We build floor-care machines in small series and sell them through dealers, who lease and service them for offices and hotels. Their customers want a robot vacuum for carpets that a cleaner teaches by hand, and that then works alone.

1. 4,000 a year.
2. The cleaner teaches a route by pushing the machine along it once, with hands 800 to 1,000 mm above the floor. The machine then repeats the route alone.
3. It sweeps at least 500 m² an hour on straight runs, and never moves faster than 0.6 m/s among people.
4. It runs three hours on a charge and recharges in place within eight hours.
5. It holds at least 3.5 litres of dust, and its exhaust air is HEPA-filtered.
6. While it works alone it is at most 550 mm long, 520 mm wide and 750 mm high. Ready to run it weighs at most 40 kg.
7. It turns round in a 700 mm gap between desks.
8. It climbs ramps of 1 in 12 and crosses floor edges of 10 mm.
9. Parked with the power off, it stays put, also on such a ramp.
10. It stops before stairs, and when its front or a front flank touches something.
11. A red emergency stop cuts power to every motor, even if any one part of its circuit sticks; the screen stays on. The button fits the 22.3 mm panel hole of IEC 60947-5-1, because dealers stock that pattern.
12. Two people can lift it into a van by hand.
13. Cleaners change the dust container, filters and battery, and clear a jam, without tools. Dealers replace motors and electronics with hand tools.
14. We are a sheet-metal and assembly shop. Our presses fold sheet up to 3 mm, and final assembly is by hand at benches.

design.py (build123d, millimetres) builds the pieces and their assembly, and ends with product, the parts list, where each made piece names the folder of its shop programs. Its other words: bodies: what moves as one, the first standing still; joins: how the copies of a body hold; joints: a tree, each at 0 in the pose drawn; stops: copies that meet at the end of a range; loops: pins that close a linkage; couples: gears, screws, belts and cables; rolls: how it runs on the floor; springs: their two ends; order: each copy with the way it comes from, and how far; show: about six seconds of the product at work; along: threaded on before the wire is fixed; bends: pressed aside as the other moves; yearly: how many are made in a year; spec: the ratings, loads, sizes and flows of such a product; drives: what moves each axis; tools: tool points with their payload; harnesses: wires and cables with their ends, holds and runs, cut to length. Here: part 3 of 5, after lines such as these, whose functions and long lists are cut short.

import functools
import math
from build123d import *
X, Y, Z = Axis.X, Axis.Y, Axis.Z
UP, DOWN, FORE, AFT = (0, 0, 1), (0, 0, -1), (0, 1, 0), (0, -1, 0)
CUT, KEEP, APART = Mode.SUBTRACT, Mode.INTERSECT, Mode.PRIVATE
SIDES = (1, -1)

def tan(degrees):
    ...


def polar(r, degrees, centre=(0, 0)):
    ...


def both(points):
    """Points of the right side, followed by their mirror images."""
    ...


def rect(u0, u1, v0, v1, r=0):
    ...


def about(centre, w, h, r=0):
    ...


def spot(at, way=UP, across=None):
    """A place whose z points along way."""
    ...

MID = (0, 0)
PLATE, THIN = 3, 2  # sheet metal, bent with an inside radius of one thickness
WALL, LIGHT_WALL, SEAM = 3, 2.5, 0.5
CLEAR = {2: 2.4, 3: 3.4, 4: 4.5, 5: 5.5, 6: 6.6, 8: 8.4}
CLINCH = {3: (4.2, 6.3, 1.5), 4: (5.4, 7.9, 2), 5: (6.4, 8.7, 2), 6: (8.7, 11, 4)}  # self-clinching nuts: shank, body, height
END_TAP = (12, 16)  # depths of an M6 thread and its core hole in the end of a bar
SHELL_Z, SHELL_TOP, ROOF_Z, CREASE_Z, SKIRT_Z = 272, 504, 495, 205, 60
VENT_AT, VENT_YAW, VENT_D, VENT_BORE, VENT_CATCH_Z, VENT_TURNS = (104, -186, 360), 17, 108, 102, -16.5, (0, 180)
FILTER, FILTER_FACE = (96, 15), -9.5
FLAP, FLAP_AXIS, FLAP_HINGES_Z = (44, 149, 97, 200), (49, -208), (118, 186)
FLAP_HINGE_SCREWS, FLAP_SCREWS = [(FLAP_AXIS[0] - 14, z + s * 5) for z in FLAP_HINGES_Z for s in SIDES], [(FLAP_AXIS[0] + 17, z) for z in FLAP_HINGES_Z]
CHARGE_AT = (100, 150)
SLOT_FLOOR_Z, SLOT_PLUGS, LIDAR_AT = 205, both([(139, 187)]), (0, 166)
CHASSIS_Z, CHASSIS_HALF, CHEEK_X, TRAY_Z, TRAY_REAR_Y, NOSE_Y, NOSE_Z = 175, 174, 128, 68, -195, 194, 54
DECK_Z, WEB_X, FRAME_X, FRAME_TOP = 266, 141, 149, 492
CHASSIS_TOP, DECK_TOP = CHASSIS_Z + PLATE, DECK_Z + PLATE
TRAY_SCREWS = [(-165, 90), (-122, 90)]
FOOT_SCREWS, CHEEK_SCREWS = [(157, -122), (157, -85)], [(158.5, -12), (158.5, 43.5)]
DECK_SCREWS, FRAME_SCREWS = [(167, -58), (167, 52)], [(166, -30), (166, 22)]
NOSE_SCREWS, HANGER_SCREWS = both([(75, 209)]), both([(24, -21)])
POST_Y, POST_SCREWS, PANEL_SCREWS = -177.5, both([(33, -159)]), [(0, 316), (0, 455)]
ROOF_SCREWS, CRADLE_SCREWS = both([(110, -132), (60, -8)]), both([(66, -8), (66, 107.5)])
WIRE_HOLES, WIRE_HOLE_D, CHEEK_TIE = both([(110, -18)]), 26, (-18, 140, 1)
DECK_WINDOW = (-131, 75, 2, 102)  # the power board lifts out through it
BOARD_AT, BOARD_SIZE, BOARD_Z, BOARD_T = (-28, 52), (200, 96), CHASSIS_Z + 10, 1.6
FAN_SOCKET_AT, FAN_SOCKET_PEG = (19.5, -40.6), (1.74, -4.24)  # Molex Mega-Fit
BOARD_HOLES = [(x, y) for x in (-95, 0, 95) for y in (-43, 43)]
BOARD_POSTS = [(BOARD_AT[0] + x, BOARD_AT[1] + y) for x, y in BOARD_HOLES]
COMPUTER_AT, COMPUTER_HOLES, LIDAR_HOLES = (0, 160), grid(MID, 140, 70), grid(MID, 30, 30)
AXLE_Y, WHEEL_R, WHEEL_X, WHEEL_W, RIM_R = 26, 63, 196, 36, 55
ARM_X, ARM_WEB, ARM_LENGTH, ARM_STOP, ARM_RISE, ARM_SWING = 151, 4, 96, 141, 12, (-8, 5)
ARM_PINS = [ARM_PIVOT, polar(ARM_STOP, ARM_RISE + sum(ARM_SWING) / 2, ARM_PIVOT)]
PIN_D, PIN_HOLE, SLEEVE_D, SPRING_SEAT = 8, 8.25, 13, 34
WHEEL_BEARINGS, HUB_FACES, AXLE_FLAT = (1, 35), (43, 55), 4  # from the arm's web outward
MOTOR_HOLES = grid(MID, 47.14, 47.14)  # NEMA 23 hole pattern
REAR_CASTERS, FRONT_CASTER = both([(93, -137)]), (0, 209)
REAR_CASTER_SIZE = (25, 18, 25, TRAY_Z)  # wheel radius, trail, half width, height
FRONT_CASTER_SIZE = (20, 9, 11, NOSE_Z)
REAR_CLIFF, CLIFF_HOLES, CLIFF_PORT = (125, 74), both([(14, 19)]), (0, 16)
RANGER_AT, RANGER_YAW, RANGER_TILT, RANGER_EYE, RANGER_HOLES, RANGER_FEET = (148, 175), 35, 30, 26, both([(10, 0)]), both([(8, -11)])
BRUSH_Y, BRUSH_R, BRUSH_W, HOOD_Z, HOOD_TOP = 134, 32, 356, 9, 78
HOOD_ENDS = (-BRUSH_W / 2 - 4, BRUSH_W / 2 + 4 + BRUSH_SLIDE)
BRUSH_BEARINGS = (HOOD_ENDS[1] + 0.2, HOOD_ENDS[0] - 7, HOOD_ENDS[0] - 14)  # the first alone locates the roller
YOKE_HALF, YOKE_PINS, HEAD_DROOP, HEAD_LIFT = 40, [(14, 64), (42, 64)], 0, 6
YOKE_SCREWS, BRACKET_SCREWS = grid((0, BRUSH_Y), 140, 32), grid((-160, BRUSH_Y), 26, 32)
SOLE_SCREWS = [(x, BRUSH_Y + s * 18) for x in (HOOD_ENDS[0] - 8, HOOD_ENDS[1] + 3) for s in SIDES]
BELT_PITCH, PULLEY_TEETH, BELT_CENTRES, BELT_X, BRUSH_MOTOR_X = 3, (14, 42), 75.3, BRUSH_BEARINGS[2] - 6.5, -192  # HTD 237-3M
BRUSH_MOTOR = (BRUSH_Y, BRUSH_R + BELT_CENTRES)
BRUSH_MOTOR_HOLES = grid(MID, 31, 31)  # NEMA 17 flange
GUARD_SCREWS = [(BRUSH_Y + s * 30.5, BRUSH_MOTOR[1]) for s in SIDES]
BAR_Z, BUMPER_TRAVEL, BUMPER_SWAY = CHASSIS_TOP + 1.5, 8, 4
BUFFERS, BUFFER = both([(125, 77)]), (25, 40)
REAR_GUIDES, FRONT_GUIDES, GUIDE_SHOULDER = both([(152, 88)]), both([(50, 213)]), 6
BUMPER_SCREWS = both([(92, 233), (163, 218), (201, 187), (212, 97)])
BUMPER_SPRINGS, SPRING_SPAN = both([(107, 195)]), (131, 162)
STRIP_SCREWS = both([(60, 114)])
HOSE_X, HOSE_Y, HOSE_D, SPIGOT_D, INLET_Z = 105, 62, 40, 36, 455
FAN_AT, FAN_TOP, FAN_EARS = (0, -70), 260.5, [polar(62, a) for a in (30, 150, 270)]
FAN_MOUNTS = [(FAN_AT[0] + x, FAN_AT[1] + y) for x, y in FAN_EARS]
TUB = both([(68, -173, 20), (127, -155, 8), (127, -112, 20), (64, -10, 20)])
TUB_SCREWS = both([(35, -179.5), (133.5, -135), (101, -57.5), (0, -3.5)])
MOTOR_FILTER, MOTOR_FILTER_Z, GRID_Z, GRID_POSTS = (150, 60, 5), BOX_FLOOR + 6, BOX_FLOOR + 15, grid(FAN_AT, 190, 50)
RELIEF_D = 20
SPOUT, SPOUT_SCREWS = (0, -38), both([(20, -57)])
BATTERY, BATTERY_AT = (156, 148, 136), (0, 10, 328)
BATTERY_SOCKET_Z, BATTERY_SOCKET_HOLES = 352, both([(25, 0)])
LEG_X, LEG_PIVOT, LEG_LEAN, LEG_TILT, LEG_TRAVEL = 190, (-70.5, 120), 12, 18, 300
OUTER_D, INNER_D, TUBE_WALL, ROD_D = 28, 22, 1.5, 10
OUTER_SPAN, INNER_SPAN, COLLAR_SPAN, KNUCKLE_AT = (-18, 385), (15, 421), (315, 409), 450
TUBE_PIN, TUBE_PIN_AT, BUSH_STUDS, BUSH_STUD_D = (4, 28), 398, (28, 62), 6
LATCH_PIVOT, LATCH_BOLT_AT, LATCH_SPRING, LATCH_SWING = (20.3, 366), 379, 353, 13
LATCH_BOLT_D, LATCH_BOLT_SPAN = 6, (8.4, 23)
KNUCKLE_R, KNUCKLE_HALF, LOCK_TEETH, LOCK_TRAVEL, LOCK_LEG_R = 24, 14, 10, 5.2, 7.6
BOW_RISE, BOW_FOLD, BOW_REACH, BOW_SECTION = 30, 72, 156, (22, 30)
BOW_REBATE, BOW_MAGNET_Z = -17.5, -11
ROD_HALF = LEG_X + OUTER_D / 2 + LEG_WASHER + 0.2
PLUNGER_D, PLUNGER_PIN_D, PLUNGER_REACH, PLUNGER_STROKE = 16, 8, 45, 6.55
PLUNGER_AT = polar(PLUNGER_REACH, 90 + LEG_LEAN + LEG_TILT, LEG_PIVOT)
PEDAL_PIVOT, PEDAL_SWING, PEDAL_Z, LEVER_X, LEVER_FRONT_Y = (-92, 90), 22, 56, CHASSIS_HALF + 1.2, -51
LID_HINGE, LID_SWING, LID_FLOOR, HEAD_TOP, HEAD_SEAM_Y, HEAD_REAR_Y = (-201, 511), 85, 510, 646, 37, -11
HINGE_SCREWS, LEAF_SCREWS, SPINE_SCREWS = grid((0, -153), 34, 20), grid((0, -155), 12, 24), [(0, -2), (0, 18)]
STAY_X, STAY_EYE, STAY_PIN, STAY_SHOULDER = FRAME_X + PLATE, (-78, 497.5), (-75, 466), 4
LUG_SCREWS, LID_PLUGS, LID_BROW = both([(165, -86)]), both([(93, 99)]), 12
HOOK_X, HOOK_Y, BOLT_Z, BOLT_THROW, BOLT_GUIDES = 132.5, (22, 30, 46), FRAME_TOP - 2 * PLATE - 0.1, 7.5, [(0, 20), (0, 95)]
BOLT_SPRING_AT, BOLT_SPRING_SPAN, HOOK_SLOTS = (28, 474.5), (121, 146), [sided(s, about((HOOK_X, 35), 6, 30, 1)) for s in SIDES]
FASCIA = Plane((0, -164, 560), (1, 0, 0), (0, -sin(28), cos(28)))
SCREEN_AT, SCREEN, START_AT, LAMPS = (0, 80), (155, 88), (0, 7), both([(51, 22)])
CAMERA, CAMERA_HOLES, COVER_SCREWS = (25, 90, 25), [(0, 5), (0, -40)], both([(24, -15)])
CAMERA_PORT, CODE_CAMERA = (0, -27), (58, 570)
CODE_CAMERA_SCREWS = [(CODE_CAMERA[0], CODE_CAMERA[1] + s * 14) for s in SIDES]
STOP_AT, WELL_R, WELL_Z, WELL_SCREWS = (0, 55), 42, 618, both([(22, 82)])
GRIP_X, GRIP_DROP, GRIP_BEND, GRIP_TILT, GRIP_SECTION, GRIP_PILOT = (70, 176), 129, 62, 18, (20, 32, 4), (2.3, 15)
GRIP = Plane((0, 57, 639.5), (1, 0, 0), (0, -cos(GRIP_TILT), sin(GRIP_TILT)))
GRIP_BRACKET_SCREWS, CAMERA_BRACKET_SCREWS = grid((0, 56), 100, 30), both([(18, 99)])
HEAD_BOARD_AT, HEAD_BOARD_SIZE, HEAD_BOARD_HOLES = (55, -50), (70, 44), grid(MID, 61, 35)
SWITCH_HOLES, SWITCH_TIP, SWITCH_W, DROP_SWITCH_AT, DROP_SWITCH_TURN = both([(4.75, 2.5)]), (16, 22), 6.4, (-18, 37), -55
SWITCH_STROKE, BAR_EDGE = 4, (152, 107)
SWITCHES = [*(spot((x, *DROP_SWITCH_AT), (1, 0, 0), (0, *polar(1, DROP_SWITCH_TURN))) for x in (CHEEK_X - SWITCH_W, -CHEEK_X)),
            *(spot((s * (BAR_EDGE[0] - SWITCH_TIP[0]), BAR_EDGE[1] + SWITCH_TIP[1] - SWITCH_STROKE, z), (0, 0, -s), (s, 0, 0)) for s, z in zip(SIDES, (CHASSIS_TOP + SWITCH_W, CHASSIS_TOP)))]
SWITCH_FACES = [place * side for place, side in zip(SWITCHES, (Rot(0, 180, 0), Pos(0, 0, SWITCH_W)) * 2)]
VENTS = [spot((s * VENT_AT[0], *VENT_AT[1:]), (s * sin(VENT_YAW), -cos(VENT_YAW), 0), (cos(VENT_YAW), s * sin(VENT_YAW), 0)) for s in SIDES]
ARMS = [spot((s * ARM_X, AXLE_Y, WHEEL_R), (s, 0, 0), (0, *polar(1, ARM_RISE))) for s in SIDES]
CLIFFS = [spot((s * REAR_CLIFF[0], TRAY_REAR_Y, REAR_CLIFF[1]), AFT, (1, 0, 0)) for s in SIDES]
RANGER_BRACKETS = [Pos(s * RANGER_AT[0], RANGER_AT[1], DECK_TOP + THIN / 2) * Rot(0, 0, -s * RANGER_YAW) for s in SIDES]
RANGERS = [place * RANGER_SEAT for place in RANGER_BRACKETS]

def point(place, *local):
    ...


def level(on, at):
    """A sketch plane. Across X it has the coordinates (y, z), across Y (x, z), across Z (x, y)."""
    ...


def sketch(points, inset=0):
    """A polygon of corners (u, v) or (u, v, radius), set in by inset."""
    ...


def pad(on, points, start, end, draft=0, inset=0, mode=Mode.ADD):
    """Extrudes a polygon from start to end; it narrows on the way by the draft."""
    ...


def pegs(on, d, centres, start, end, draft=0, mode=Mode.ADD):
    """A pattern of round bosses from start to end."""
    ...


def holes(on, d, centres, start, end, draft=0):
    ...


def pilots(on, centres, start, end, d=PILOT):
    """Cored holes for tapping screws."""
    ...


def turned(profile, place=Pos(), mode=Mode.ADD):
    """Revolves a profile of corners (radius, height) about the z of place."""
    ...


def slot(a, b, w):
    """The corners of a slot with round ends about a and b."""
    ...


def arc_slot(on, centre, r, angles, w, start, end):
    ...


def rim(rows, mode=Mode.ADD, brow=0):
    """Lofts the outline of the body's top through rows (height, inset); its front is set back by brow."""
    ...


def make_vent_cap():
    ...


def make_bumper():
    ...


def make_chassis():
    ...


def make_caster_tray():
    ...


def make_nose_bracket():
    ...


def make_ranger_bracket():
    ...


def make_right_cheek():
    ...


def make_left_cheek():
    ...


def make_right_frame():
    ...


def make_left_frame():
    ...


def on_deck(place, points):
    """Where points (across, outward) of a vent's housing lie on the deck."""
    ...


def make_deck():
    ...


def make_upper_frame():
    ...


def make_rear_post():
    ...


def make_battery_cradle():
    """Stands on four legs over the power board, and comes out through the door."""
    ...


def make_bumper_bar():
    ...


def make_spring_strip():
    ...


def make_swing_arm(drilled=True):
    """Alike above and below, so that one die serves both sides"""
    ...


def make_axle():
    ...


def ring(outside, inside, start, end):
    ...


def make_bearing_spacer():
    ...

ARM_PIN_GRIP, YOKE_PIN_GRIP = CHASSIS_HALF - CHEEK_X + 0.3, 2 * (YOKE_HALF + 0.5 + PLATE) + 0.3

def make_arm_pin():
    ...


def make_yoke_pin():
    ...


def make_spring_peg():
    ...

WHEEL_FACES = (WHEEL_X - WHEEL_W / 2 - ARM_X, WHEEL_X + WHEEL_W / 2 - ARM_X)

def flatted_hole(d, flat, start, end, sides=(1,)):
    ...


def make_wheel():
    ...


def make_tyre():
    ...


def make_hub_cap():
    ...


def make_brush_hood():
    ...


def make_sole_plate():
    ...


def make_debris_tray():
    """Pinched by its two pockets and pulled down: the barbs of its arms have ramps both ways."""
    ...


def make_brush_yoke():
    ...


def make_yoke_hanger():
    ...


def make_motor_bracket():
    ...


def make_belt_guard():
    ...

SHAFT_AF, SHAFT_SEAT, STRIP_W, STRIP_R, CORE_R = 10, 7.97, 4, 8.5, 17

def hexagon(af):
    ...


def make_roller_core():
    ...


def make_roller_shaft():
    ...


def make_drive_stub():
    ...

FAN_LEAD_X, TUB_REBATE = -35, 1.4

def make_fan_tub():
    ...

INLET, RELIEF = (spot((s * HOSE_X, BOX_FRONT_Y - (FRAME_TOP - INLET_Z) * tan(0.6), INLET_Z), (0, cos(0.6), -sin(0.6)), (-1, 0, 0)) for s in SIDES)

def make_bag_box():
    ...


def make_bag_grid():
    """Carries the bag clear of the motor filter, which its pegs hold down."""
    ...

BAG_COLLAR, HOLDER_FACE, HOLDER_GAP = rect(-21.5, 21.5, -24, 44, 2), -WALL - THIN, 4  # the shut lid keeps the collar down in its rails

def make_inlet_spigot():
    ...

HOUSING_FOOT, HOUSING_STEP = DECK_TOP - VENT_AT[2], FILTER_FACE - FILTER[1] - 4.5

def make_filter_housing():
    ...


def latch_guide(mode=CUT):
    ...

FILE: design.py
def make_collar(drilled=True):
    low, top = COLLAR_SPAN
    shelf, r = OUTER_SPAN[1], INNER_D / 2 + 0.12
    with BuildPart() as part:
        turned([(OUTER_D / 2 + 0.65, low), (16.6, low), (17.8, top), (15.3, top), (14.3, shelf + WALL), (r, shelf + WALL), (r, shelf), (OUTER_D / 2 + 0.03, shelf)])
        for side in SIDES:
            pad(X, about((side * 7, LATCH_PIVOT[1]), 3, 7.4), 14.2, LATCH_PIVOT[0] + 2.6, draft=1)
        pegs(X, 3.4, [(0, LATCH_SPRING)], 16, 18.8, 3)
        pegs(X, 10, [(0, LATCH_BOLT_AT)], 16, LATCH_PIVOT[0] - 1.05, 3)  # the bolt's pin lands on this boss
        latch_guide()
        if drilled:
            holes(Y, 2, [LATCH_PIVOT], -12, 12)
    return part.part


LATCH_SPAN, LATCH_BACK, LATCH_CHEEK, LATCH_EYES = (349, 384), 23.8, 14.6, [(LATCH_PIVOT[1], 2.2), (LATCH_BOLT_AT, 2.8)]


def make_latch(drilled=True):
    low, top = LATCH_SPAN
    with BuildPart() as part:
        loft([Pos(0, 0, z) * sketch([(LATCH_CHEEK, -15.3), (face, -14.8, 6), (face, 14.8, 6), (LATCH_CHEEK, 15.3)]) for z, face in ((low, 27.2), (top, 25.8))], ruled=True)
        pad(Z, [(10, -13.4), (LATCH_BACK, -12.8, 4), (LATCH_BACK, 12.8, 4), (10, 13.4)], low, top, mode=CUT)
        pad(X, rect(-20, 20, low, top), 10, 30, draft=1, mode=KEEP)
        pegs(X, 3.4, [(0, LATCH_SPRING)], LATCH_BACK + 0.5, LATCH_BACK - 1.5, 3)
        if drilled:
            for z, d in LATCH_EYES:
                holes(Y, d, [(LATCH_PIVOT[0], z)], -20, 20)
    return part.part


def make_latch_bolt():
    """Passes square through collar, outer and inner tube, so that neither pull nor push cams it out; the latch draws it by a pin"""
    with BuildPart() as part:
        pegs(Z, LATCH_BOLT_D, [MID], *LATCH_BOLT_SPAN)
        holes(X, 2, [(0, LATCH_PIVOT[0])], -4, 4)
    return part.part


def splines(root, tip, grow=0):
    """The outline of the knuckle's locking teeth."""
    pitch = 360 / LOCK_TEETH
    return [polar(r + grow, k * pitch + a * (1 + grow / 4)) for k in range(LOCK_TEETH) for r, a in ((root, -11), (tip, -7), (tip, 7), (root, 11))]


LOCK_ROOT, LOCK_TIP, LOCK_FLOOR = 19.8, 21.6, (5, 7.5)
STEM_SPAN = (OUTER_SPAN[1] + WALL - KNUCKLE_AT, INNER_SPAN[1] - KNUCKLE_AT)


def knuckle_cup(place):
    """Half a knuckle, open toward -z once knuckle_teeth has cut its teeth."""
    turned([(0, 0.2), (KNUCKLE_R, 0.2), (KNUCKLE_R - 0.2, KNUCKLE_HALF - 0.5, 2.5), (7.2, KNUCKLE_HALF), (0, KNUCKLE_HALF)], place)


def knuckle_teeth(place, mode=CUT):
    return pad(Plane(place), splines(LOCK_ROOT, LOCK_TIP, 0.2), 0, KNUCKLE_HALF - LIGHT_WALL, draft=0.55, mode=mode)


def stem_socket(mode=CUT):
    return pegs(X, INNER_D + 0.16, [MID], STEM_SPAN[1], -100, -0.52, mode)


def make_leg_knuckle():
    """Round the knuckle's axis; the leg lies along -x."""
    low, floor = STEM_SPAN
    with BuildPart() as part:
        turned([(0, low), (13.75, low), (13.75, floor + 2, 1.5), (0, floor + LIGHT_WALL)], Rot(0, 90, 0))
        pad(X, [(-10, 0.2), (10, 0.2), (9.8, 8), (0, 13, 9), (-9.8, 8)], floor + 2, -20)
        knuckle_cup(Pos())
        knuckle_teeth(Pos())
        stem_socket()
        pad(Z, [(-26.4, -7.5), (-23.1, -7.5), (-24.3, 0, 20), (-23.1, 7.5), (-26.4, 7.5)], 0.2, 7.5, draft=1, mode=CUT)
        turned([(0, LOCK_FLOOR[0]), (12.5, LOCK_FLOOR[0]), (12.7, 12), (0, 12)])
        turned([(0, LOCK_FLOOR[1]), (10.2, LOCK_FLOOR[1]), (10.3, 15), (0, 15)], mode=CUT)
        pegs(Z, 9.4, [MID], -KNUCKLE_HALF - 0.2, LOCK_FLOOR[0] + 1, -0.55)
        pilots(Z, [MID], -KNUCKLE_HALF - 0.2, LOCK_FLOOR[0])
        for turn in (90, 270):
            arc_slot(Z, MID, LOCK_LEG_R, (turn - BOW_FOLD / 2 + 0.5, turn + BOW_FOLD / 2 - 0.5), 3.35, LOCK_FLOOR[0], LOCK_FLOOR[1])
        holes(Z, TUBE_PIN[0], [(TUBE_PIN_AT - KNUCKLE_AT, 0)], -20, 20)
    return part.part


LOCK_LEGS = [(0, s * LOCK_LEG_R) for s in SIDES]


def make_lock_ring():
    with BuildPart() as part:
        pad(Z, splines(LOCK_ROOT, LOCK_TIP), -4.5, LOCK_FLOOR[0], draft=0.55)
        holes(Z, 35.6, [MID], -4.5, LOCK_FLOOR[0] - WALL, 1)
        holes(Z, 10.1, [MID], 0, 6)
        holes(Z, 3, LOCK_LEGS, 0, 6)
    return part.part


def make_lock_button():
    skirt = LOCK_FLOOR[1] + LOCK_TRAVEL
    with BuildPart() as part:
        turned([(0, 20.5), (9.9, 20.5, 1.5), (10, skirt), (8.4, skirt), (8.3, 18.5), (0, 18.5)])
        pegs(Z, 3, LOCK_LEGS, LOCK_FLOOR[0] - WALL, LOCK_FLOOR[0])
        pegs(Z, 3, LOCK_LEGS, LOCK_FLOOR[0], 19, -0.55)
    return part.part


BOW_CUPS = [spot((s * LEG_X, 0, 0), (-s, 0, 0), FORE) for s in SIDES]


def bow_half(side, wall, mode=Mode.ADD):
    """The upper (1) or lower (-1) half of the bow's oval, swept from knuckle to knuckle."""
    w, h = BOW_SECTION[0] / 2 - wall, BOW_SECTION[1] / 2 - wall
    start = KNUCKLE_R + 1.3 if wall else 18
    with BuildLine(mode=APART) as path:
        FilletPolyline(*both([(LEG_X, start), (LEG_X, 48), (113, BOW_REACH)]), radius=35)
    section = level(Y, start) * sketch([(LEG_X + x, side * z, r) for x, z, r in both([(w, -bool(wall), 0), (w - 0.4, h, w - 0.6)])])
    return sweep(section, path.wire(), mode=mode)


def knuckle_room(mode=CUT):
    return pegs(X, 2 * KNUCKLE_R + 0.8, [MID], -260, 260, mode=mode)


def make_bow():
    with BuildPart() as part:
        bow_half(1, 0)
        bow_half(1, WALL, CUT)
        for side, place in zip(SIDES, BOW_CUPS):
            holes(X, 2 * KNUCKLE_R + 0.8, [MID], side * (LEG_X - 0.2), side * 220)
            knuckle_cup(place)
            knuckle_teeth(place)
        holes(X, 9.7, [MID], -220, 220)
    return part.part


def make_bow_liner():
    with BuildPart() as part:
        bow_half(-1, 0)
        bow_half(-1, WALL, CUT)
        pegs(Z, 13, [(0, BOW_REACH)], BOW_MAGNET_Z - 1.2, BOW_MAGNET_Z + 5, 1)  # the magnet's seat
        holes(Z, 10.1, [(0, BOW_REACH)], BOW_MAGNET_Z, 0, -1)
        knuckle_room()
    return part.part


def make_handle_rod():
    with BuildPart() as part:
        pegs(Z, ROD_D, [MID], -ROD_HALF, ROD_HALF)
        chamfer(part.edges().filter_by(GeomType.CIRCLE), 0.5)
        for side in SIDES:
            for d, depth in zip((6, 5), END_TAP):
                holes(Z, d, [MID], side * ROD_HALF, side * (ROD_HALF - depth))
    return part.part


# ---------------------------------------------------------------- boards

def bare_board(size, centres, peg=None):
    with BuildPart() as part:
        pad(Z, about(MID, *size), 0, BOARD_T)
        holes(Z, 3.2, centres, 0, BOARD_T)
        if peg:
            holes(Z, 1.8, [peg], 0, BOARD_T)
    return part.part


def make_power_board():
    return bare_board(BOARD_SIZE, BOARD_HOLES, point(Pos(*FAN_SOCKET_AT), *FAN_SOCKET_PEG))


def make_head_board():
    return bare_board(HEAD_BOARD_SIZE, HEAD_BOARD_HOLES)


# ---------------------------------------------------------------- springs and seals

# wire, outside diameter, active coils, free length, fitted length
WHEEL_SPRING = (2.6, 28, 10, 119, CHASSIS_Z - PLATE - WHEEL_R - SPRING_SEAT)
BUMPER_SPRING = (0.7, 6, 16, 42, SPRING_SPAN[1] - SPRING_SPAN[0])
BOLT_SPRING = (0.7, 6, 14, 32, BOLT_SPRING_SPAN[1] - BOLT_SPRING_SPAN[0])
LATCH_COIL = (0.45, 5, 4, 9, 6.7)
LOCK_SPRING = (1.1, 18, 3, 22, KNUCKLE_HALF - LIGHT_WALL + LOCK_FLOOR[0] - WALL)
FOAM = 8


def coil(wire, outside, _coils, _free, fitted):
    return ring(outside, outside - 2 * wire, 0, fitted)


def make_wheel_spring():
    return coil(*WHEEL_SPRING)


def make_bumper_spring():
    return coil(*BUMPER_SPRING)


def make_bolt_spring():
    return coil(*BOLT_SPRING)


def make_latch_spring():
    return coil(*LATCH_COIL)


def make_lock_spring():
    return coil(*LOCK_SPRING)


FOAM_RING, GASKET = (70, 48), (about(FAN_AT, 276, 114, 9), about(FAN_AT, 244, 82, 5))


def make_foam_ring():
    return ring(*FOAM_RING, 0, FOAM)


FILTER_SEAL, TUB_GASKET = (96, 88, 3), (2.5, 2)


def make_filter_seal():
    return ring(*FILTER_SEAL[:2], 0, FILTER_SEAL[2])


def make_tub_gasket():
    half, thick = TUB_GASKET
    with BuildPart() as part:
        pad(Z, TUB, 0, thick, inset=-half)
        pad(Z, TUB, 0, thick, inset=half, mode=CUT)
    return part.part


def make_lid_gasket():
    with BuildPart() as part:
        pad(Z, GASKET[0], 0, FOAM)
        pad(Z, GASKET[1], 0, FOAM, mode=CUT)
    return part.part


# ---------------------------------------------------------------- standard parts

HEADS = {"ISO7380": {4: (7.6, 2.2), 5: (9.5, 2.75), 6: (10.5, 3.3)}, "ISO7045": {2: (4, 1.6), 3: (5.6, 2.4)},
         "ISO4762": {5: (8.5, 5)}, "TAPPING": {2.2: (4.2, 1.8), 2.9: (5.5, 2.4), 3.5: (6.6, 2.9)}}


@functools.cache
def screw(kind, d, length):
    across, high = HEADS[kind][d]
    r, head = d / 2, across / 2
    crown = {"ISO7380": [(head, 0.3 * high), (0.8 * head, 0.72 * high), (0.45 * head, high)], "ISO4762": [(head, high, 0.4)]}.get(kind, [(head, high, 0.55 * high)])
    tip = [(0.2 * r, -length), (r, 0.8 * d - length)] if kind == "TAPPING" else [(0.76 * r, -length), (r, 0.12 * d - length)]
    with BuildPart() as part:
        turned([(0, -length), *tip, (r, 0), (head, 0), *crown, (0, high)])
        if kind in ("ISO7380", "ISO4762"):
            pad(Z, hexagon(0.62 * d), high, 0.4 * high, mode=CUT)
        else:
            for w, h in ((0.8, 0.2), (0.2, 0.8)):
                pad(Z, about(MID, w * d, h * d), high, 0.4 * high, mode=CUT)
    return part.part


def shoulder_screw(head, shoulder, thread):
    """Each of the three is (diameter, length); the shoulder stands on z = 0."""
    with BuildPart() as part:
        pegs(Z, thread[0], [MID], 0, -thread[1])
        pegs(Z, shoulder[0], [MID], 0, shoulder[1])
        pegs(Z, head[0], [MID], shoulder[1], shoulder[1] + head[1])
        pad(Z, hexagon(3), shoulder[1] + head[1], shoulder[1] + 0.5, mode=CUT)
    return part.part


def nut(d, af, high, insert=0):
    with BuildPart() as part:
        pad(Z, hexagon(af), 0, high)
        if insert:
            pegs(Z, af - 0.8, [MID], high, high + insert, 20)
        holes(Z, d, [MID], 0, high + insert)
    return part.part


@functools.cache
def clinch_nut(d):
    shank, body, high = CLINCH[d]
    with BuildPart() as part:
        turned([(d / 2, -0.9), (shank / 2, -0.9), (shank / 2, 0), (body / 2, 0), (body / 2, high), (d / 2, high)])
    return part.part


def make_cap_ring():
    with BuildPart() as part:
        Torus(51, 1)
    return part.part


def make_edge_trim():
    edge = DECK_WINDOW[0]
    with BuildPart() as part:
        pad(Y, rect(edge - 4, edge + 1.2, DECK_Z - 1, DECK_TOP + 1, 0.8), 12, 88)
        pad(Y, rect(edge - 5, edge, DECK_Z + 0.1, DECK_TOP - 0.1), 12, 88, mode=CUT)
    return part.part


def make_tube_plug():
    r, end = OUTER_D / 2, OUTER_SPAN[0]
    with BuildPart() as part:
        turned([(0, end - 1.5), (r, end - 1.5, 1), (r, end), (r - TUBE_WALL + 0.03, end), (r - TUBE_WALL + 0.03, end + 11, 1), (r - 3, end + 11), (r - 3, end), (0, end)])
    return part.part


def dowel(d, length):
    with BuildPart() as part:
        pegs(Z, d, [MID], 0, length)
        chamfer(part.edges().filter_by(GeomType.CIRCLE), 0.2)
    return part.part


def make_thumb_screw():
    with BuildPart() as part:
        turned([(0, -8), (1.5, -8), (1.5, 0), (6, 0), (6, 2.5, 0.5), (0, 2.5)])
        holes(Z, 0.8, [polar(6.1, a) for a in range(0, 360, 15)], 0, 2.5)
    return part.part


def make_buffer():
    d, length = BUFFER
    with BuildPart() as part:
        turned([(3, 0), (d / 2, 0), (d / 2, length, 2), (0, length), (0, 8), (3, 8)])
    return part.part


def make_pin_clip():
    with BuildPart() as part:
        add(ring(14, 7, 0, 0.9))
        pad(Z, rect(0, 8, -2.9, 2.9), 0, 0.9, mode=CUT)
    return part.part


def grommet(bore, groove, outside, heights):
    low, under, over, top = heights
    with BuildPart() as part:
        turned([(bore / 2, low), (outside / 2, low, 1), (outside / 2, under), (groove / 2, under), (groove / 2, over), (outside / 2, over), (outside / 2, top, 1), (bore / 2, top)])
    return part.part


# ---------------------------------------------------------------- bought units

def make_gearmotor():
    face = -ARM_WEB / 2
    with BuildPart() as part:
        pad(Z, about(MID, 57, 57, 5), face, face - 8)
        turned([(0, -102), (26, -102, 3), (26, -84), (25, -84), (25, -82), (26, -82), (26, -45), (25, -45), (25, -43), (26, -43), (26, face), (13.95, face), (13.95, WHEEL_BEARINGS[0]), (0, WHEEL_BEARINGS[0])])
        holes(Z, 23, [MID], WHEEL_BEARINGS[0], face)
        holes(Z, 16.2, [MID], face, -20.1)
        holes(Z, 4, MOTOR_HOLES, face, face - 8)
    return part.part


def make_gearmotor_output():
    with BuildPart() as part:
        pegs(Z, 16, [MID], -20, -3.2)
        flatted_hole(10, AXLE_FLAT + 0.02, -20, -3.2)
    return part.part


def caster_stem(r, _trail, _half, high):
    with BuildPart() as part:
        pegs(Z, r + 5, [MID], high - 5, high)
        pegs(Z, 8, [MID], high, high + 15)
    return part.part


def caster_fork(r, trail, half, high):
    with BuildPart() as part:
        pegs(Z, r + 3, [MID], 2 * r + 2, high - 5.1)
        pad(X, [(-trail - r + 1, 2, r - 2), (r / 2, 2, r / 2), (r / 2, high - 6), (-trail - r + 1, high - 6, r - 2)], -half / 4, half / 4)
        holes(X, 6.1, [(-trail, r)], -half, half)
    return part.part


def caster_wheel(r, trail, half, _high):
    with BuildPart() as part:
        turned([(0, -half), (r - 6, -half + 1.5), (r - 5, -half), (r, -half, 2.5), (r, -half / 4 - 0.3, 2), (3, -half / 4 - 0.3),
                (3, half / 4 + 0.3), (r, half / 4 + 0.3, 2), (r, half, 2.5), (r - 5, half), (r - 6, half - 1.5), (0, half)], spot((0, -trail, r), (1, 0, 0)))
    return part.part


def make_brush_motor():
    with BuildPart() as part:
        pad(Z, about(MID, 42, 42, 5), 0, -82)
        pegs(Z, 22, [MID], 0, 2)
        holes(Z, 3, BRUSH_MOTOR_HOLES, 0, -6)
        holes(Z, 5.1, [MID], 2, -20.1)
    return part.part


PULLEY_R = [teeth * BELT_PITCH / 2 / math.pi - 0.38 for teeth in PULLEY_TEETH]


def pulley(k, bore):
    r = PULLEY_R[k]
    with BuildPart() as part:
        pegs(Z, 2 * r, [MID], -5.5, 5.5)
        holes(Z, 1.7, [polar(r - 0.3, 360 * (n + 0.5) / PULLEY_TEETH[k]) for n in range(PULLEY_TEETH[k])], -5.5, 5.5)
        for side in SIDES:
            pegs(Z, 2 * r + 3, [MID], side * 4.8, side * 5.5)
        holes(Z, bore, [MID], -5.5, 5.5)
        holes(X, 3, [MID], 0, r + 1)
    return part.part


def make_belt():
    lean = math.degrees(math.asin((PULLEY_R[1] - PULLEY_R[0]) / BELT_CENTRES))
    with BuildPart() as part:
        for grow, mode in ((1.2, Mode.ADD), (0, CUT)):
            small = [polar(PULLEY_R[0] + grow, a, (0, BELT_CENTRES)) for a in (lean, 90, 180 - lean)]
            large = [polar(PULLEY_R[1] + grow, a) for a in (180 - lean, 270, lean)]
            outline = Wire([Edge.make_three_point_arc(*small), Edge.make_line(small[2], large[0]), Edge.make_three_point_arc(*large), Edge.make_line(large[2], small[0])])
            extrude(Face(outline), 4.5, both=True, mode=mode)
    return part.part


def make_bristle_strip():
    w = STRIP_W / 2
    with BuildPart() as part:
        pad(Z, [(STRIP_R, -w), (CORE_R + 1, -w), (BRUSH_R - 0.2, -3), (BRUSH_R - 0.2, 3), (CORE_R + 1, w), (STRIP_R, w)], -BRUSH_W / 2, BRUSH_W / 2)
    return part.part


FAN_EAR_Z = (250, 253)


def make_fan():
    with BuildPart() as part:
        turned([(0, 196), (31, 196, 4), (31, 228), (52, 234, 3), (52, FAN_TOP, 4), (0, FAN_TOP)])
        for ear in FAN_EARS:
            pad(Z, slot([0.7 * v for v in ear], ear, 16), *FAN_EAR_Z)
        holes(Z, 9, FAN_EARS, *FAN_EAR_Z)
        turned([(0, 209.9), (4.05, 209.9), (4.05, 238), (49, 238), (49, 257), (22, 257), (22, FAN_TOP), (0, FAN_TOP)], mode=CUT)
        for turn in range(0, 360, 60):
            pad(Plane.XY.rotated((0, 0, turn)), rect(40, 53, -14, 14), 240, 254, mode=CUT)
    return part.part


def make_impeller():
    with BuildPart() as part:
        turned([(0, 210), (4, 210), (4, 239), (45, 239), (45, 241), (8, 242), (0, 250)])
        for turn in range(0, 360, 40):
            pad(Plane.XY.rotated((0, 0, turn)), slot((17, 0), (36, 24), 1.4), 240, 255)
    return part.part


HOSE_ENDS, CUFF = [(HOSE_X, BRUSH_Y, 97), point(INLET, 0, 0, 4)], 21


def make_hose():
    rise = INLET_Z - (HOSE_Y - INLET.position.Y) * tan(0.6)
    with BuildPart() as part:
        with BuildLine():
            FilletPolyline(HOSE_ENDS[0], (HOSE_X, BRUSH_Y, 121), (HOSE_X, HOSE_Y, 167), (HOSE_X, HOSE_Y, rise), HOSE_ENDS[1], radius=40)
        with BuildSketch(Plane(HOSE_ENDS[0])):
            Circle(HOSE_D / 2)
            Circle(SPIGOT_D / 2, mode=CUT)
        sweep()
    return part.part


BAG = about(FAN_AT, 252, 80, 3)


def make_dust_bag():
    low, top = GRID_Z + THIN, ROOF_Z + 2
    with BuildPart() as part:  # 4.0 litres
        pad(Z, BAG, low, top)
        pegs(Plane(INLET), SPIGOT_D, [MID], HOLDER_FACE - HOLDER_GAP, -14)
        pad(Z, BAG, low + 0.8, top - 0.8, inset=0.8, mode=CUT)
        holes(Plane(INLET), SPIGOT_D - 3, [MID], HOLDER_FACE, -16)
    return part.part

def make_bag_collar():
    with BuildPart() as part:
        pad(Z, BAG_COLLAR, HOLDER_FACE - HOLDER_GAP, HOLDER_FACE - 1.5)
        pegs(Z, 41, [MID], HOLDER_FACE - 1.5, HOLDER_FACE + 0.03, 45)  # its foam ring, squeezed
        holes(Z, SPIGOT_D - 3, [MID], HOLDER_FACE - HOLDER_GAP, 0)
        pad(Z, about((0, 32), 22, 9, 4), HOLDER_FACE - HOLDER_GAP, 0, mode=CUT)
    return part.part


def make_motor_filter():
    with BuildPart() as part:
        pad(Z, about(FAN_AT, *MOTOR_FILTER[:2], 5), MOTOR_FILTER_Z, MOTOR_FILTER_Z + MOTOR_FILTER[2])
    return part.part


def make_relief_valve():
    r = RELIEF_D / 2
    with BuildPart() as part:  # lets cooling air to the fan when the hose is blocked
        turned([(r - 1.5, -8), (r - 0.5, -8), (r + 0.4, -WALL - 0.1), (r, -WALL - 0.1), (r, 0), (13, 0), (13, 22, 1), (r - 1.5, 22), (r - 1.5, 18), (0, 18), (0, 16), (r - 1.5, 16)])
    return part.part


def make_filter():
    with BuildPart() as part:
        pegs(Z, FILTER[0], [MID], FILTER_FACE - FILTER[1], FILTER_FACE)
    return part.part


def make_battery():
    w, length, h = BATTERY
    with BuildPart() as part:
        pad(Y, about((0, h / 2), w, h, 10), 0, length)
        chamfer(part.edges().group_by(Y)[0], 3)
        pad(Y, about((0, 70), 110, 60, 10), length - 22, length, mode=CUT)
        pad(Y, about((0, 70), 112, 16), length - 8, length)
        pad(Y, about((0, BATTERY_SOCKET_Z - BATTERY_AT[2]), 37.6, 17.6), 10, 0, draft=-6, mode=CUT)
        pad(X, [(100, 0), (100, 7), (130, 7), (130, 26), (length, 26), (length, 0)], -17, 17, mode=CUT)
        latch = [(99, 0), (128, 0), (140, -3), (140, 15), (length, 15), (length, 17), (137, 17), (137, 2.5), (99, 2.5)]  # a finger lifts it by its lip
        pad(X, latch, -15, 15)
    return part.part


def make_battery_socket():
    with BuildPart() as part:
        pad(Z, about(MID, 60, 20, 3), -3, 0)
        pad(Z, about(MID, 36, 16, 3), -11, 18)
        chamfer(part.edges().group_by(Z)[-1], 2)
        holes(Z, CLEAR[3], BATTERY_SOCKET_HOLES, -3, 0)
    return part.part


def make_computer():
    with BuildPart() as part:
        pad(Z, about(MID, 152, 90, 4), 0, 3)
        pad(Z, about(MID, 128, 90, 3), 0, 30)
        for x in range(-60, 61, 12):
            pad(Z, about((x, 0), 2, 80), 30, 40)
        holes(Z, CLEAR[3], COMPUTER_HOLES, 0, 3)
    return part.part


def make_lidar():
    with BuildPart() as part:
        turned([(0, 0), (30, 0), (30, 44), (27, 46), (30, 72), (30, 84, 4), (0, 84)])
        holes(Z, 3, LIDAR_HOLES, 0, 7)
    return part.part


def make_cliff_sensor():
    with BuildPart() as part:
        pad(X, [(-14, 0), (14, 0), (14, 26, 7), (-14, 26, 3)], -23, 23)
        pad(Z, rect(-19, 19, 10, 24, 3), 0, 3)
        holes(Z, CLEAR[3], CLIFF_HOLES, 0, 3)
        holes(Y, 8, both([(9, 18)]), -14, -13)
    return part.part


def make_cliff_ranger():
    with BuildPart() as part:
        pad(Z, about(MID, 27, 16, 3), 0, 3)
        pad(Z, about(MID, 13, 16, 1), 0, 9)
        pegs(Z, 8, [MID], 0, -THIN)
        holes(Z, CLEAR[3], RANGER_HOLES, 0, 3)
    return part.part


PLUNGER_TIP = LEG_X - OUTER_D / 2 + PLUNGER_STROKE - CHASSIS_HALF


def make_plunger():
    """From the chassis' outer face."""
    with BuildPart() as part:
        pegs(Z, PLUNGER_D, [MID], -26, 0)
        pad(Z, hexagon(19), 0, 1.5)
        holes(Z, PLUNGER_PIN_D + 0.05, [MID], -22, 1.5)
    return part.part


def make_plunger_pin():
    r = PLUNGER_PIN_D / 2
    with BuildPart() as part:
        turned([(0, -15), (r, -15), (r, PLUNGER_TIP, r - 0.02), (0, PLUNGER_TIP)])
    return part.part


def make_microswitch():
    with BuildPart() as part:
        pad(Z, rect(-10, 10, 0, 10), 0, SWITCH_W)
        holes(Z, 2.35, SWITCH_HOLES, 0, SWITCH_W)
        pad(Z, rect(-8, -7.7, 4, 10), 1.4, 5, mode=CUT)
    return part.part


def switch_lever(pressed):
    x, y = SWITCH_TIP[0], SWITCH_TIP[1] - pressed
    with BuildPart() as part:
        pad(Z, [(-8, 10.3), (-8, 4), (-7.7, 4), (-7.7, 10.1), (x, y - 0.3), (x + 2, y - 1), (x + 2, y - 0.7), (x, y)], 1.4, 5)
    return part.part


def panel_switch(thread, depth, bezel, high, button):
    with BuildPart() as part:
        turned([(0, -depth), (thread / 2, -depth), (thread / 2, 0), (bezel / 2, 0), (bezel / 2, high, 0.8), (button / 2, high), (button / 2, 0.5), (0, 0.5)])
    return part.part


def button_cap(d, high):
    with BuildPart() as part:
        turned([(0, 0.5), (d / 2, 0.5), (d / 2, high, 1), (0, high + 0.4)])
    return part.part


def make_stop_switch():
    with BuildPart() as part:
        turned([(0, -38), (11, -38), (11, 0), (30, 0), (30, 1), (14.5, 1), (14.5, 13, 1), (9, 13), (9, 5), (0, 5)])
    return part.part


def make_stop_knob():
    with BuildPart() as part:
        turned([(0, 9), (8.95, 9), (8.95, 18), (17, 18), (20, 21), (20, 30.5, 4), (0, 32)])
    return part.part


def make_screen():
    with BuildPart() as part:
        pad(Z, about(MID, *SCREEN, 1), -WALL, -0.5)
        pad(Z, about(MID, SCREEN[0] + 11, SCREEN[1] + 6, 2), -WALL, -WALL - 5)
        pad(Z, about(MID, 90, 56, 2), -WALL - 5, -WALL - 16)
    return part.part


def make_depth_camera():
    with BuildPart() as part:
        pad(Z, about(MID, *CAMERA[:2], CAMERA[0] / 2), -CAMERA[2], 0.5)
        pad(Z, about(MID, *CAMERA[:2], CAMERA[0] / 2), -1, 0.5, inset=3, mode=CUT)
        holes(Z, 3, CAMERA_HOLES, -CAMERA[2], 6 - CAMERA[2])
    return part.part


def make_camera_glass():
    with BuildPart() as part:
        pad(Z, about(MID, *CAMERA[:2], CAMERA[0] / 2), -1, 0.3, inset=3)
        holes(Z, 9, [(0, y) for y in (-27, 0, 27)], 0.3, -0.3)
    return part.part


def make_code_camera():
    with BuildPart() as part:
        pad(Z, about(MID, 24, 36, 2), -2, 0)
        pad(Z, about(MID, 20, 20, 1), -9, -2)
        pegs(Z, 10, [MID], 0, 10)
        holes(Z, CLEAR[2], [(0, z - CODE_CAMERA[1]) for _, z in CODE_CAMERA_SCREWS], -2, 0)
    return part.part


def make_lid_hinge_base():
    y, z = LID_HINGE
    roof = ROOF_Z + WALL
    with BuildPart() as part:
        pad(Z, rect(-23, 23, y - 2, -136, 2), roof, roof + 3)
        pad(X, rect(y - 2, y + 3, roof + 1, z), -11, 11)
        pegs(X, 14, [LID_HINGE], -11, 11)
        pegs(X, 6, [LID_HINGE], -23, 23)
        holes(Z, CLEAR[4], HINGE_SCREWS, roof, roof + 3)
    return part.part


def make_lid_hinge_leaf():
    y, under = LID_HINGE[0], LID_FLOOR - WALL
    with BuildPart() as part:
        pad(Z, rect(-23, 23, y + 8, -136), under - 4, under)
        for side in SIDES:
            pegs(X, 14, [LID_HINGE], side * 11.05, side * 23)
            pad(X, rect(y + 1, y + 9, under - 4, under), side * 11.05, side * 23)
        holes(X, 6, [LID_HINGE], -23, 23)
        holes(Z, 4, LEAF_SCREWS, under - 4, under)
        holes(Z, 8.5, HINGE_SCREWS, under - 4, under)
    return part.part


def make_flap_hinge_base():
    seat = TRAY_REAR_Y - FLAP_AXIS[1]
    with BuildPart() as part:
        pad(Z, [(-19, seat), (-1.5, seat), (-1.5, 0), (-4, 0), (-4, seat - 3), (-19, seat - 3)], -4.9, 4.9)
        pad(Z, rect(-19, -5, seat - 3, seat), -10, 10)
        pegs(Z, 9, [MID], -4.9, 4.9)
        pegs(Z, 3, [MID], -10, 10)
        holes(Y, CLEAR[3], [(x - FLAP_AXIS[0], z - FLAP_HINGES_Z[0]) for x, z in FLAP_HINGE_SCREWS[:2]], seat - 3, seat)
    return part.part


def make_flap_hinge_leaf():
    with BuildPart() as part:
        pad(Z, rect(5, 22, 6.5, 8), -10, 10)
        for side in SIDES:
            pegs(Z, 9, [MID], side * 4.95, side * 10)
            pad(Z, [(2, 1), (4, 0), (8, 7), (5, 7.5)], side * 4.95, side * 10)
        holes(Z, 3, [MID], -10, 10)
        holes(Y, CLEAR[2], [(FLAP_SCREWS[0][0] - FLAP_AXIS[0], 0)], 6, 9)
    return part.part


def make_light_strip():
    with BuildPart() as part:
        rim([(-2.5, 5.5), (2.5, 5.5)])
        rim([(-3, 8), (3, 8)], CUT)
        pad(Z, [(30, -220), (230, -220), (230, 170), (88, 170)], -3, 3, mode=KEEP)
    return part.part


def make_reed_switch():
    with BuildPart() as part:
        pad(Z, about(MID, 23, 8, 1), 0, 4)
    return part.part


# ---------------------------------------------------------------- assembly

RIGHT, LEFT = (1, 0, 0), (-1, 0, 0)
OUTWARD = (RIGHT, LEFT)
ROLLER = spot((0, BRUSH_Y, BRUSH_R), RIGHT, FORE)
BRUSH_DRIVE = spot((BRUSH_MOTOR_X, *BRUSH_MOTOR), LEFT, AFT)
PULLEYS = [spot((BELT_X, *BRUSH_MOTOR), RIGHT, DOWN), spot((BELT_X, BRUSH_Y, BRUSH_R), RIGHT, UP)]
CHARGE_SOCKET = spot((CHARGE_AT[0], TRAY_REAR_Y, CHARGE_AT[1]), AFT)
BATTERY_SOCKET = spot((0, BATTERY_AT[1] - 8, BATTERY_SOCKET_Z), FORE, LEFT)
STOP_BUTTON, START_BUTTON = Pos(*STOP_AT, WELL_Z + WALL), FASCIA.location * Pos(*START_AT)
CODE_EYE = spot((THIN - GRIP_X[0], *CODE_CAMERA), LEFT, AFT)
GRIP_HEADS = [GRIP.location * spot((s * (GRIP_X[0] - THIN), 0, 0), (-s, 0, 0)) for s in SIDES]
GRIP_SEATS = [GRIP.location * spot((s * GRIP_X[1], -GRIP_DROP - WALL, 0), AFT) for s in SIDES]
BANDS = [Pos(0, 0, SHELL_TOP - 3) * Rot(0, 90 - 90 * s, 0) for s in SIDES]
ARM_PIN_PLACES = [spot((s * CHASSIS_HALF, *p), (s, 0, 0), UP) for s in SIDES for p in ARM_PINS]
YOKE_PIN_PLACES = [spot((YOKE_HALF + 0.5 + PLATE, *p), RIGHT, UP) for p in YOKE_PINS]
PEDALS = [spot((0, *PEDAL_PIVOT), way) for way in OUTWARD]
ROD_ENDS = [spot((0, *LEG_PIVOT), way) for way in OUTWARD]
PLUNGERS = [spot((s * CHASSIS_HALF, *PLUNGER_AT), (s, 0, 0), FORE) for s in SIDES]
FLIP = Rot(180, 0, 0)
STAY_WAY = (Vector(0, *STAY_PIN) - Vector(0, *STAY_EYE)).normalized()
STAYS = [spot((s * STAY_X, *STAY_EYE), (s, 0, 0), STAY_WAY) for s in SIDES]
STAY_LUGS = [spot((s * (STAY_X + STAY_SHOULDER), *STAY_EYE), (s, 0, 0), UP) for s in SIDES]
STAY_SCREWS = [*(lug * FLIP * Rot(0, 0, 30) for lug in STAY_LUGS), *(spot((s * STAY_X, *STAY_PIN), (s, 0, 0)) for s in SIDES)]
BOLT_SPRING_SEAT = spot((BOLT_SPRING_AT[0], BOLT_SPRING_SPAN[0], BOLT_SPRING_AT[1]), FORE)


def at_level(z, centres, way=UP):
    return [spot((*c, z), way) for c in centres]


def placed(places, piece, z=0):
    return [place * Pos(0, 0, z) * piece for place in places]


def turned_over(places, through):
    """Where the nuts sit, for screws at places that pass through so much."""
    return [place * Pos(0, 0, -through) * FLIP for place in places]


def on_each(places, centres, z):
    return [place * Pos(*c, z) for place in places for c in centres]


if __name__ == "__main__":
    m3x6, m3x8 = screw("ISO7045", 3, 6), screw("ISO7045", 3, 8)
    m4x8, m4x12, m5x10, m5x12, m6x12 = (screw("ISO7380", *size) for size in ((4, 8), (4, 12), (5, 10), (5, 12), (6, 12)))
    tapping, small_tapping = screw("TAPPING", 3.5, 13), screw("TAPPING", 2.9, 9.5)
    lock_nut, glide, wide_washer, ring_nut, magnet = nut(8, 13, 6.8, 2.4), ring(30, 8.2, 0, BAR_Z - CHASSIS_TOP), ring(14, 3.7, 0, 1), nut(22, 25, 4), dowel(10, 5)
    guides, rear_casters, front_caster = at_level(CHASSIS_TOP, REAR_GUIDES + FRONT_GUIDES), at_level(0, REAR_CASTERS), Pos(*FRONT_CASTER)
    wheel_bearings = [arm * Pos(0, 0, z) for arm in ARMS for z in WHEEL_BEARINGS]
    brush_bearings = [ROLLER * Pos(0, 0, z) for z in BRUSH_BEARINGS]
    tray_screws = [spot((s * CHASSIS_HALF, *p), (s, 0, 0)) for s in SIDES[::-1] for p in TRAY_SCREWS]
    bracket_screws, frame_screws = at_level(CHASSIS_Z - PLATE, NOSE_SCREWS + HANGER_SCREWS, DOWN), at_level(CHASSIS_TOP + PLATE, both(FOOT_SCREWS) + both(CHEEK_SCREWS))
    deck_screws = at_level(DECK_TOP, both(DECK_SCREWS)) + at_level(DECK_TOP + PLATE, both(FRAME_SCREWS))
    lid_screws, well_screws = at_level(LID_FLOOR - WALL, GRIP_BRACKET_SCREWS + CAMERA_BRACKET_SCREWS, DOWN), at_level(WELL_Z + WALL, WELL_SCREWS)
    lug_screws, bolt_guides = at_level(LID_FLOOR, LUG_SCREWS), at_level(FRAME_TOP - PLATE, BOLT_GUIDES, DOWN)
    socket_screws, fan_screws = on_each([BATTERY_SOCKET * FLIP], BATTERY_SOCKET_HOLES, 3), at_level(DECK_Z, FAN_MOUNTS, DOWN)
    m4_nuts = at_level(FRAME_TOP - PLATE, ROOF_SCREWS, DOWN) + at_level(FRAME_TOP - 2 * PLATE, HINGE_SCREWS, DOWN) + turned_over(lid_screws + well_screws + lug_screws, WALL + THIN)
    m5_nuts = turned_over(tray_screws + bracket_screws + frame_screws[:4] + deck_screws[:4], 2 * PLATE) + turned_over(frame_screws[4:] + deck_screws[4:], 3 * PLATE)
    m6_nuts = turned_over([*guides, *(place * Pos(0, 0, CHASSIS_HALF) for place in PEDALS)], 2 * PLATE)
    flap_hinges, buffers = [Pos(*FLAP_AXIS, z) for z in FLAP_HINGES_Z], [spot((x, NOSE_Y, z), FORE) for x, z in BUFFERS]
    assembly = Compound(children=[
        make_chassis(),  # Chassis-1
        make_caster_tray(),  # Caster tray-1
        make_nose_bracket(),  # Nose bracket-1
        make_right_cheek(),  # Right cheek-1
        make_left_cheek(),  # Left cheek-1
        make_right_frame(),  # Right frame-1
        make_left_frame(),  # Left frame-1
        make_deck(),  # Deck-1
        make_upper_frame(),  # Upper frame-1
        make_rear_post(),  # Rear post-1
        make_battery_cradle(),  # Battery cradle-1
        make_edge_trim(),  # Edge trim-1
        *placed(turned_over(socket_screws, 3 + PLATE), clinch_nut(3)),  # Clinch nut M3
        *placed(m4_nuts, clinch_nut(4)),  # Clinch nut M4
        *placed(m5_nuts, clinch_nut(5)),  # Clinch nut M5
        *placed(m6_nuts, clinch_nut(6)),  # Clinch nut M6
        *placed(tray_screws[::2], m5x10),  # Tray screw
        *placed(tray_screws[::-2], screw("ISO4762", 5, 10)),  # Pedal stop
        *placed(bracket_screws, m5x10),  # Bracket screw
        *placed(frame_screws, m5x12),  # Frame screw
        *placed(deck_screws, m5x12),  # Deck screw
        *placed(at_level(DECK_TOP + PLATE, POST_SCREWS), m3x6),  # Post screw
        *placed(at_level(DECK_TOP + PLATE, CRADLE_SCREWS), m3x6),  # Cradle screw
        *placed(at_level(CHASSIS_Z, WIRE_HOLES), grommet(21, WIRE_HOLE_D, 31, (-2, 0, PLATE, PLATE + 2))),  # Grommet
        *placed(rear_casters, caster_stem(*REAR_CASTER_SIZE)),  # Rear caster stem
        *placed(rear_casters, caster_fork(*REAR_CASTER_SIZE)),  # Rear caster fork
        *placed(rear_casters, caster_wheel(*REAR_CASTER_SIZE)),  # Rear caster wheel
        front_caster * caster_stem(*FRONT_CASTER_SIZE),  # Front caster stem-1
        front_caster * caster_fork(*FRONT_CASTER_SIZE),  # Front caster fork-1
        front_caster * caster_wheel(*FRONT_CASTER_SIZE),  # Front caster wheel-1
        *placed(at_level(TRAY_Z + PLATE, REAR_CASTERS) + at_level(NOSE_Z + PLATE, [FRONT_CASTER]), lock_nut),  # Caster nut
        *placed(ARMS, make_swing_arm()),  # Swing arm
        *placed(ARMS, make_gearmotor()),  # Gearmotor
        *placed(ARMS, make_gearmotor_output()),  # Gearmotor output
        *placed(on_each(ARMS, MOTOR_HOLES, ARM_WEB / 2), m4x12),  # Gearmotor screw
        *placed(wheel_bearings, ring(28, 17.3, 0, 8)),  # Wheel bearing outer
        *placed(wheel_bearings, ring(17.1, 12, 0, 8)),  # Wheel bearing inner
        *placed(ARMS, make_bearing_spacer(), WHEEL_BEARINGS[0] + 8),  # Bearing spacer
        *placed(ARMS, make_axle()),  # Axle
        *placed(ARMS, make_wheel()),  # Wheel
        *placed(ARMS, make_tyre()),  # Tyre
        *placed(ARMS, ring(16, 4.3, 0, 1.5), HUB_FACES[1]),  # Axle washer
        *placed(ARMS, m4x12, HUB_FACES[1] + 1.5),  # Axle screw
        *placed(ARMS, make_hub_cap(), WHEEL_FACES[1]),  # Hub cap
        *placed(ARMS, make_cap_ring(), WHEEL_FACES[1] - 3.4),  # Cap ring
        *placed(ARM_PIN_PLACES, make_arm_pin()),  # Arm pin
        *placed(ARM_PIN_PLACES[1::2], ring(SLEEVE_D, PIN_D - 0.2, -10, 10), ARM_X - CHASSIS_HALF),  # Stop sleeve
        *placed(YOKE_PIN_PLACES, make_yoke_pin()),  # Yoke pin
        *placed(on_each(ARM_PIN_PLACES, [MID], -ARM_PIN_GRIP - 0.92) + on_each(YOKE_PIN_PLACES, [MID], -YOKE_PIN_GRIP - 0.92), make_pin_clip()),  # Pin clip
        *placed(at_level(WHEEL_R + SPRING_SEAT, both([(ARM_X, AXLE_Y)])), make_wheel_spring()),  # Wheel spring
        *placed(at_level(CHASSIS_Z - PLATE, both([(ARM_X, AXLE_Y)]), DOWN), make_spring_peg()),  # Spring peg
        *placed(at_level(CHASSIS_Z - PLATE - WALL, both([(ARM_X, AXLE_Y)]), DOWN), m3x6),  # Peg screw
        *placed(SWITCHES, make_microswitch()),  # Microswitch
        *placed(SWITCHES[:2], switch_lever(0)),  # Free lever
        *placed(SWITCHES[2:], switch_lever(SWITCH_STROKE - 0.2)),  # Held lever
        *placed(on_each(SWITCH_FACES, SWITCH_HOLES, 0), screw("ISO7045", 2, 10)),  # Switch screw
        make_yoke_hanger(),  # Yoke hanger-1
        make_brush_yoke(),  # Brush yoke-1
        make_brush_hood(),  # Brush hood-1
        make_sole_plate(),  # Sole plate-1
        make_debris_tray(),  # Debris tray-1
        make_motor_bracket(),  # Motor bracket-1
        spot((BRUSH_MOTOR_X - THIN, BRUSH_Y, BRUSH_R), LEFT, AFT) * make_belt_guard(),  # Belt guard-1
        *placed(at_level(HOOD_TOP + THIN, YOKE_SCREWS + BRACKET_SCREWS), tapping),  # Hood screw
        *placed(at_level(HOOD_Z, SOLE_SCREWS, DOWN), ring(4, 3, -6, 0)),  # Sole insert
        *placed(at_level(HOOD_Z - WALL, SOLE_SCREWS, DOWN), make_thumb_screw()),  # Sole screw
        *[spot((BRUSH_MOTOR_X, *p), RIGHT) * small_tapping for p in GUARD_SCREWS],  # Guard screw
        ROLLER * make_roller_core(),  # Roller core-1
        brush_bearings[0] * make_roller_shaft(),  # Roller shaft-1
        ROLLER * Pos(0, 0, HOOD_ENDS[0]) * FLIP * make_drive_stub(),  # Drive stub-1
        brush_bearings[2] * ring(12, 8.1, -1, 0),  # Pulley shim-1
        *placed([ROLLER * Rot(0, 0, turn) for turn in range(0, 360, 90)], make_bristle_strip()),  # Bristle strip
        *placed(brush_bearings, ring(22, 12.7, 0, 7)),  # Brush bearing outer
        *placed(brush_bearings, ring(12.5, 8, 0, 7)),  # Brush bearing inner
        BRUSH_DRIVE * make_brush_motor(),  # Brush motor-1
        BRUSH_DRIVE * Pos(0, 0, -20) * dowel(5, 36),  # Brush motor shaft-1
        *placed(on_each([BRUSH_DRIVE], BRUSH_MOTOR_HOLES, THIN), m3x6),  # Brush motor screw
        PULLEYS[0] * pulley(0, 5),  # Motor pulley-1
        PULLEYS[1] * pulley(1, 8),  # Roller pulley-1
        *placed([place * spot((bore / 2 + 3, 0, 0), RIGHT) for place, bore in zip(PULLEYS, (5, 8))], ring(3, 0, -3, 0)),  # Set screw
        ROLLER * Pos(0, 0, BELT_X) * make_belt(),  # Belt-1
        make_bumper_bar(),  # Bumper bar-1
        make_bumper(),  # Bumper-1
        *placed(at_level(BAR_Z, BUMPER_SCREWS, DOWN), tapping),  # Bumper screw
        *placed(guides, glide),  # Glide washer
        *placed(guides, ring(30, 8.2, -1.2, 0), GUIDE_SHOULDER),  # Guide washer
        *placed(guides, shoulder_screw((13, 5.5), (8, GUIDE_SHOULDER), (6, 11))),  # Guide screw
        make_spring_strip(),  # Spring strip-1
        *placed(at_level(CHASSIS_TOP + PLATE, STRIP_SCREWS), m3x6),  # Strip screw
        *placed([spot((x, SPRING_SPAN[0], z), FORE) for x, z in BUMPER_SPRINGS], make_bumper_spring()),  # Bumper spring
        *placed([spot((x, SPRING_SPAN[0] - PLATE, z), AFT) for x, z in BUMPER_SPRINGS], screw("ISO7045", 3, 20)),  # Spring guide
        *placed([spot((x, SPRING_SPAN[1] + PLATE, z), FORE) for x, z in BUMPER_SPRINGS], m3x8),  # Spring stud
        *placed(buffers, make_buffer()),  # Buffer
        *placed(turned_over(buffers, PLATE), screw("ISO7380", 6, 10)),  # Buffer screw
        Pos(*FAN_AT) * make_fan(),  # Fan-1
        Pos(*FAN_AT) * make_impeller(),  # Impeller-1
        *placed(at_level(0, FAN_MOUNTS), grommet(6, 9, 14, (DECK_Z - 20, *FAN_EAR_Z, DECK_Z))),  # Fan mount
        *placed(fan_screws, shoulder_screw((10, 4.5), (6, 20), (5, 8))),  # Fan screw
        *placed(turned_over(fan_screws, PLATE), nut(5, 8, 4.7)),  # Fan nut
        *placed([Pos(*FAN_AT, z) for z in (DECK_Z - FOAM, DECK_TOP)], make_foam_ring()),  # Foam ring
        make_fan_tub(),  # Fan tub-1
        Pos(0, 0, DECK_Z - TUB_REBATE) * make_tub_gasket(),  # Tub gasket-1
        *placed(at_level(DECK_Z - WALL, TUB_SCREWS, DOWN), m3x6),  # Tub screw
        make_bag_box(),  # Bag box-1
        INLET * make_inlet_spigot(),  # Inlet spigot-1
        RELIEF * make_relief_valve(),  # Relief valve-1
        make_motor_filter(),  # Motor filter-1
        make_bag_grid(),  # Bag grid-1
        make_dust_bag(),  # Dust bag-1
        INLET * make_bag_collar(),  # Bag collar-1
        make_hose(),  # Hose-1
        Pos(HOSE_ENDS[0]) * ring(HOSE_D, SPIGOT_D, -CUFF, 0),  # Hose cuff-1
        *placed([Pos(HOSE_ENDS[0]) * Pos(0, 0, -CUFF), INLET * Pos(0, 0, 4)], ring(HOSE_D + 2, HOSE_D - 0.4, 5, 14)),  # Hose clip
        *placed(VENTS, make_filter_housing()),  # Filter housing
        *placed(at_level(DECK_TOP + WALL, [p for v in VENTS for p in on_deck(v, SPOUT_SCREWS)]), m3x6),  # Housing screw
        *placed(VENTS, make_filter_seal(), HOUSING_STEP + 2.5),  # Filter seal
        *placed(VENTS, make_filter()),  # Filter
        *placed([v * Rot(0, 0, turn) for v, turn in zip(VENTS, VENT_TURNS)], make_vent_cap()),  # Vent cap
        Pos(BATTERY_AT) * make_battery(),  # Battery-1
        BATTERY_SOCKET * make_battery_socket(),  # Battery socket-1
        *placed(socket_screws, m3x8),  # Socket screw
        Pos(*BOARD_AT, BOARD_Z) * make_power_board(),  # Power board-1
        *placed(at_level(CHASSIS_Z, BOARD_POSTS), ring(4.2, 3, 0, BOARD_Z - CHASSIS_Z)),  # Standoff
        *placed(at_level(BOARD_Z + BOARD_T, BOARD_POSTS), m3x6),  # Board screw
        Pos(*COMPUTER_AT, DECK_TOP) * make_computer(),  # Computer-1
        *placed(on_each([Pos(*COMPUTER_AT)], COMPUTER_HOLES, DECK_TOP + 3), m3x6),  # Computer screw
        Pos(*LIDAR_AT, CHASSIS_TOP) * make_lidar(),  # Lidar-1
        *placed(on_each([Pos(*LIDAR_AT, CHASSIS_Z) * FLIP], LIDAR_HOLES, 0), m3x8),  # Lidar screw
        *placed(CLIFFS, make_cliff_sensor()),  # Cliff sensor
        *placed(on_each(CLIFFS, CLIFF_HOLES, 3) + on_each(RANGERS, RANGER_HOLES, 3) + on_each(RANGER_BRACKETS, RANGER_FEET, THIN / 2), m3x6),  # Sensor screw
        *placed(RANGER_BRACKETS, make_ranger_bracket()),  # Ranger bracket
        *placed(RANGERS, make_cliff_ranger()),  # Cliff ranger
        CHARGE_SOCKET * panel_switch(16, 14, 19, 6, 13),  # Charging socket-1
        CHARGE_SOCKET * Pos(0, 0, -PLATE - 3) * nut(16, 19, 3),  # Charging socket nut-1
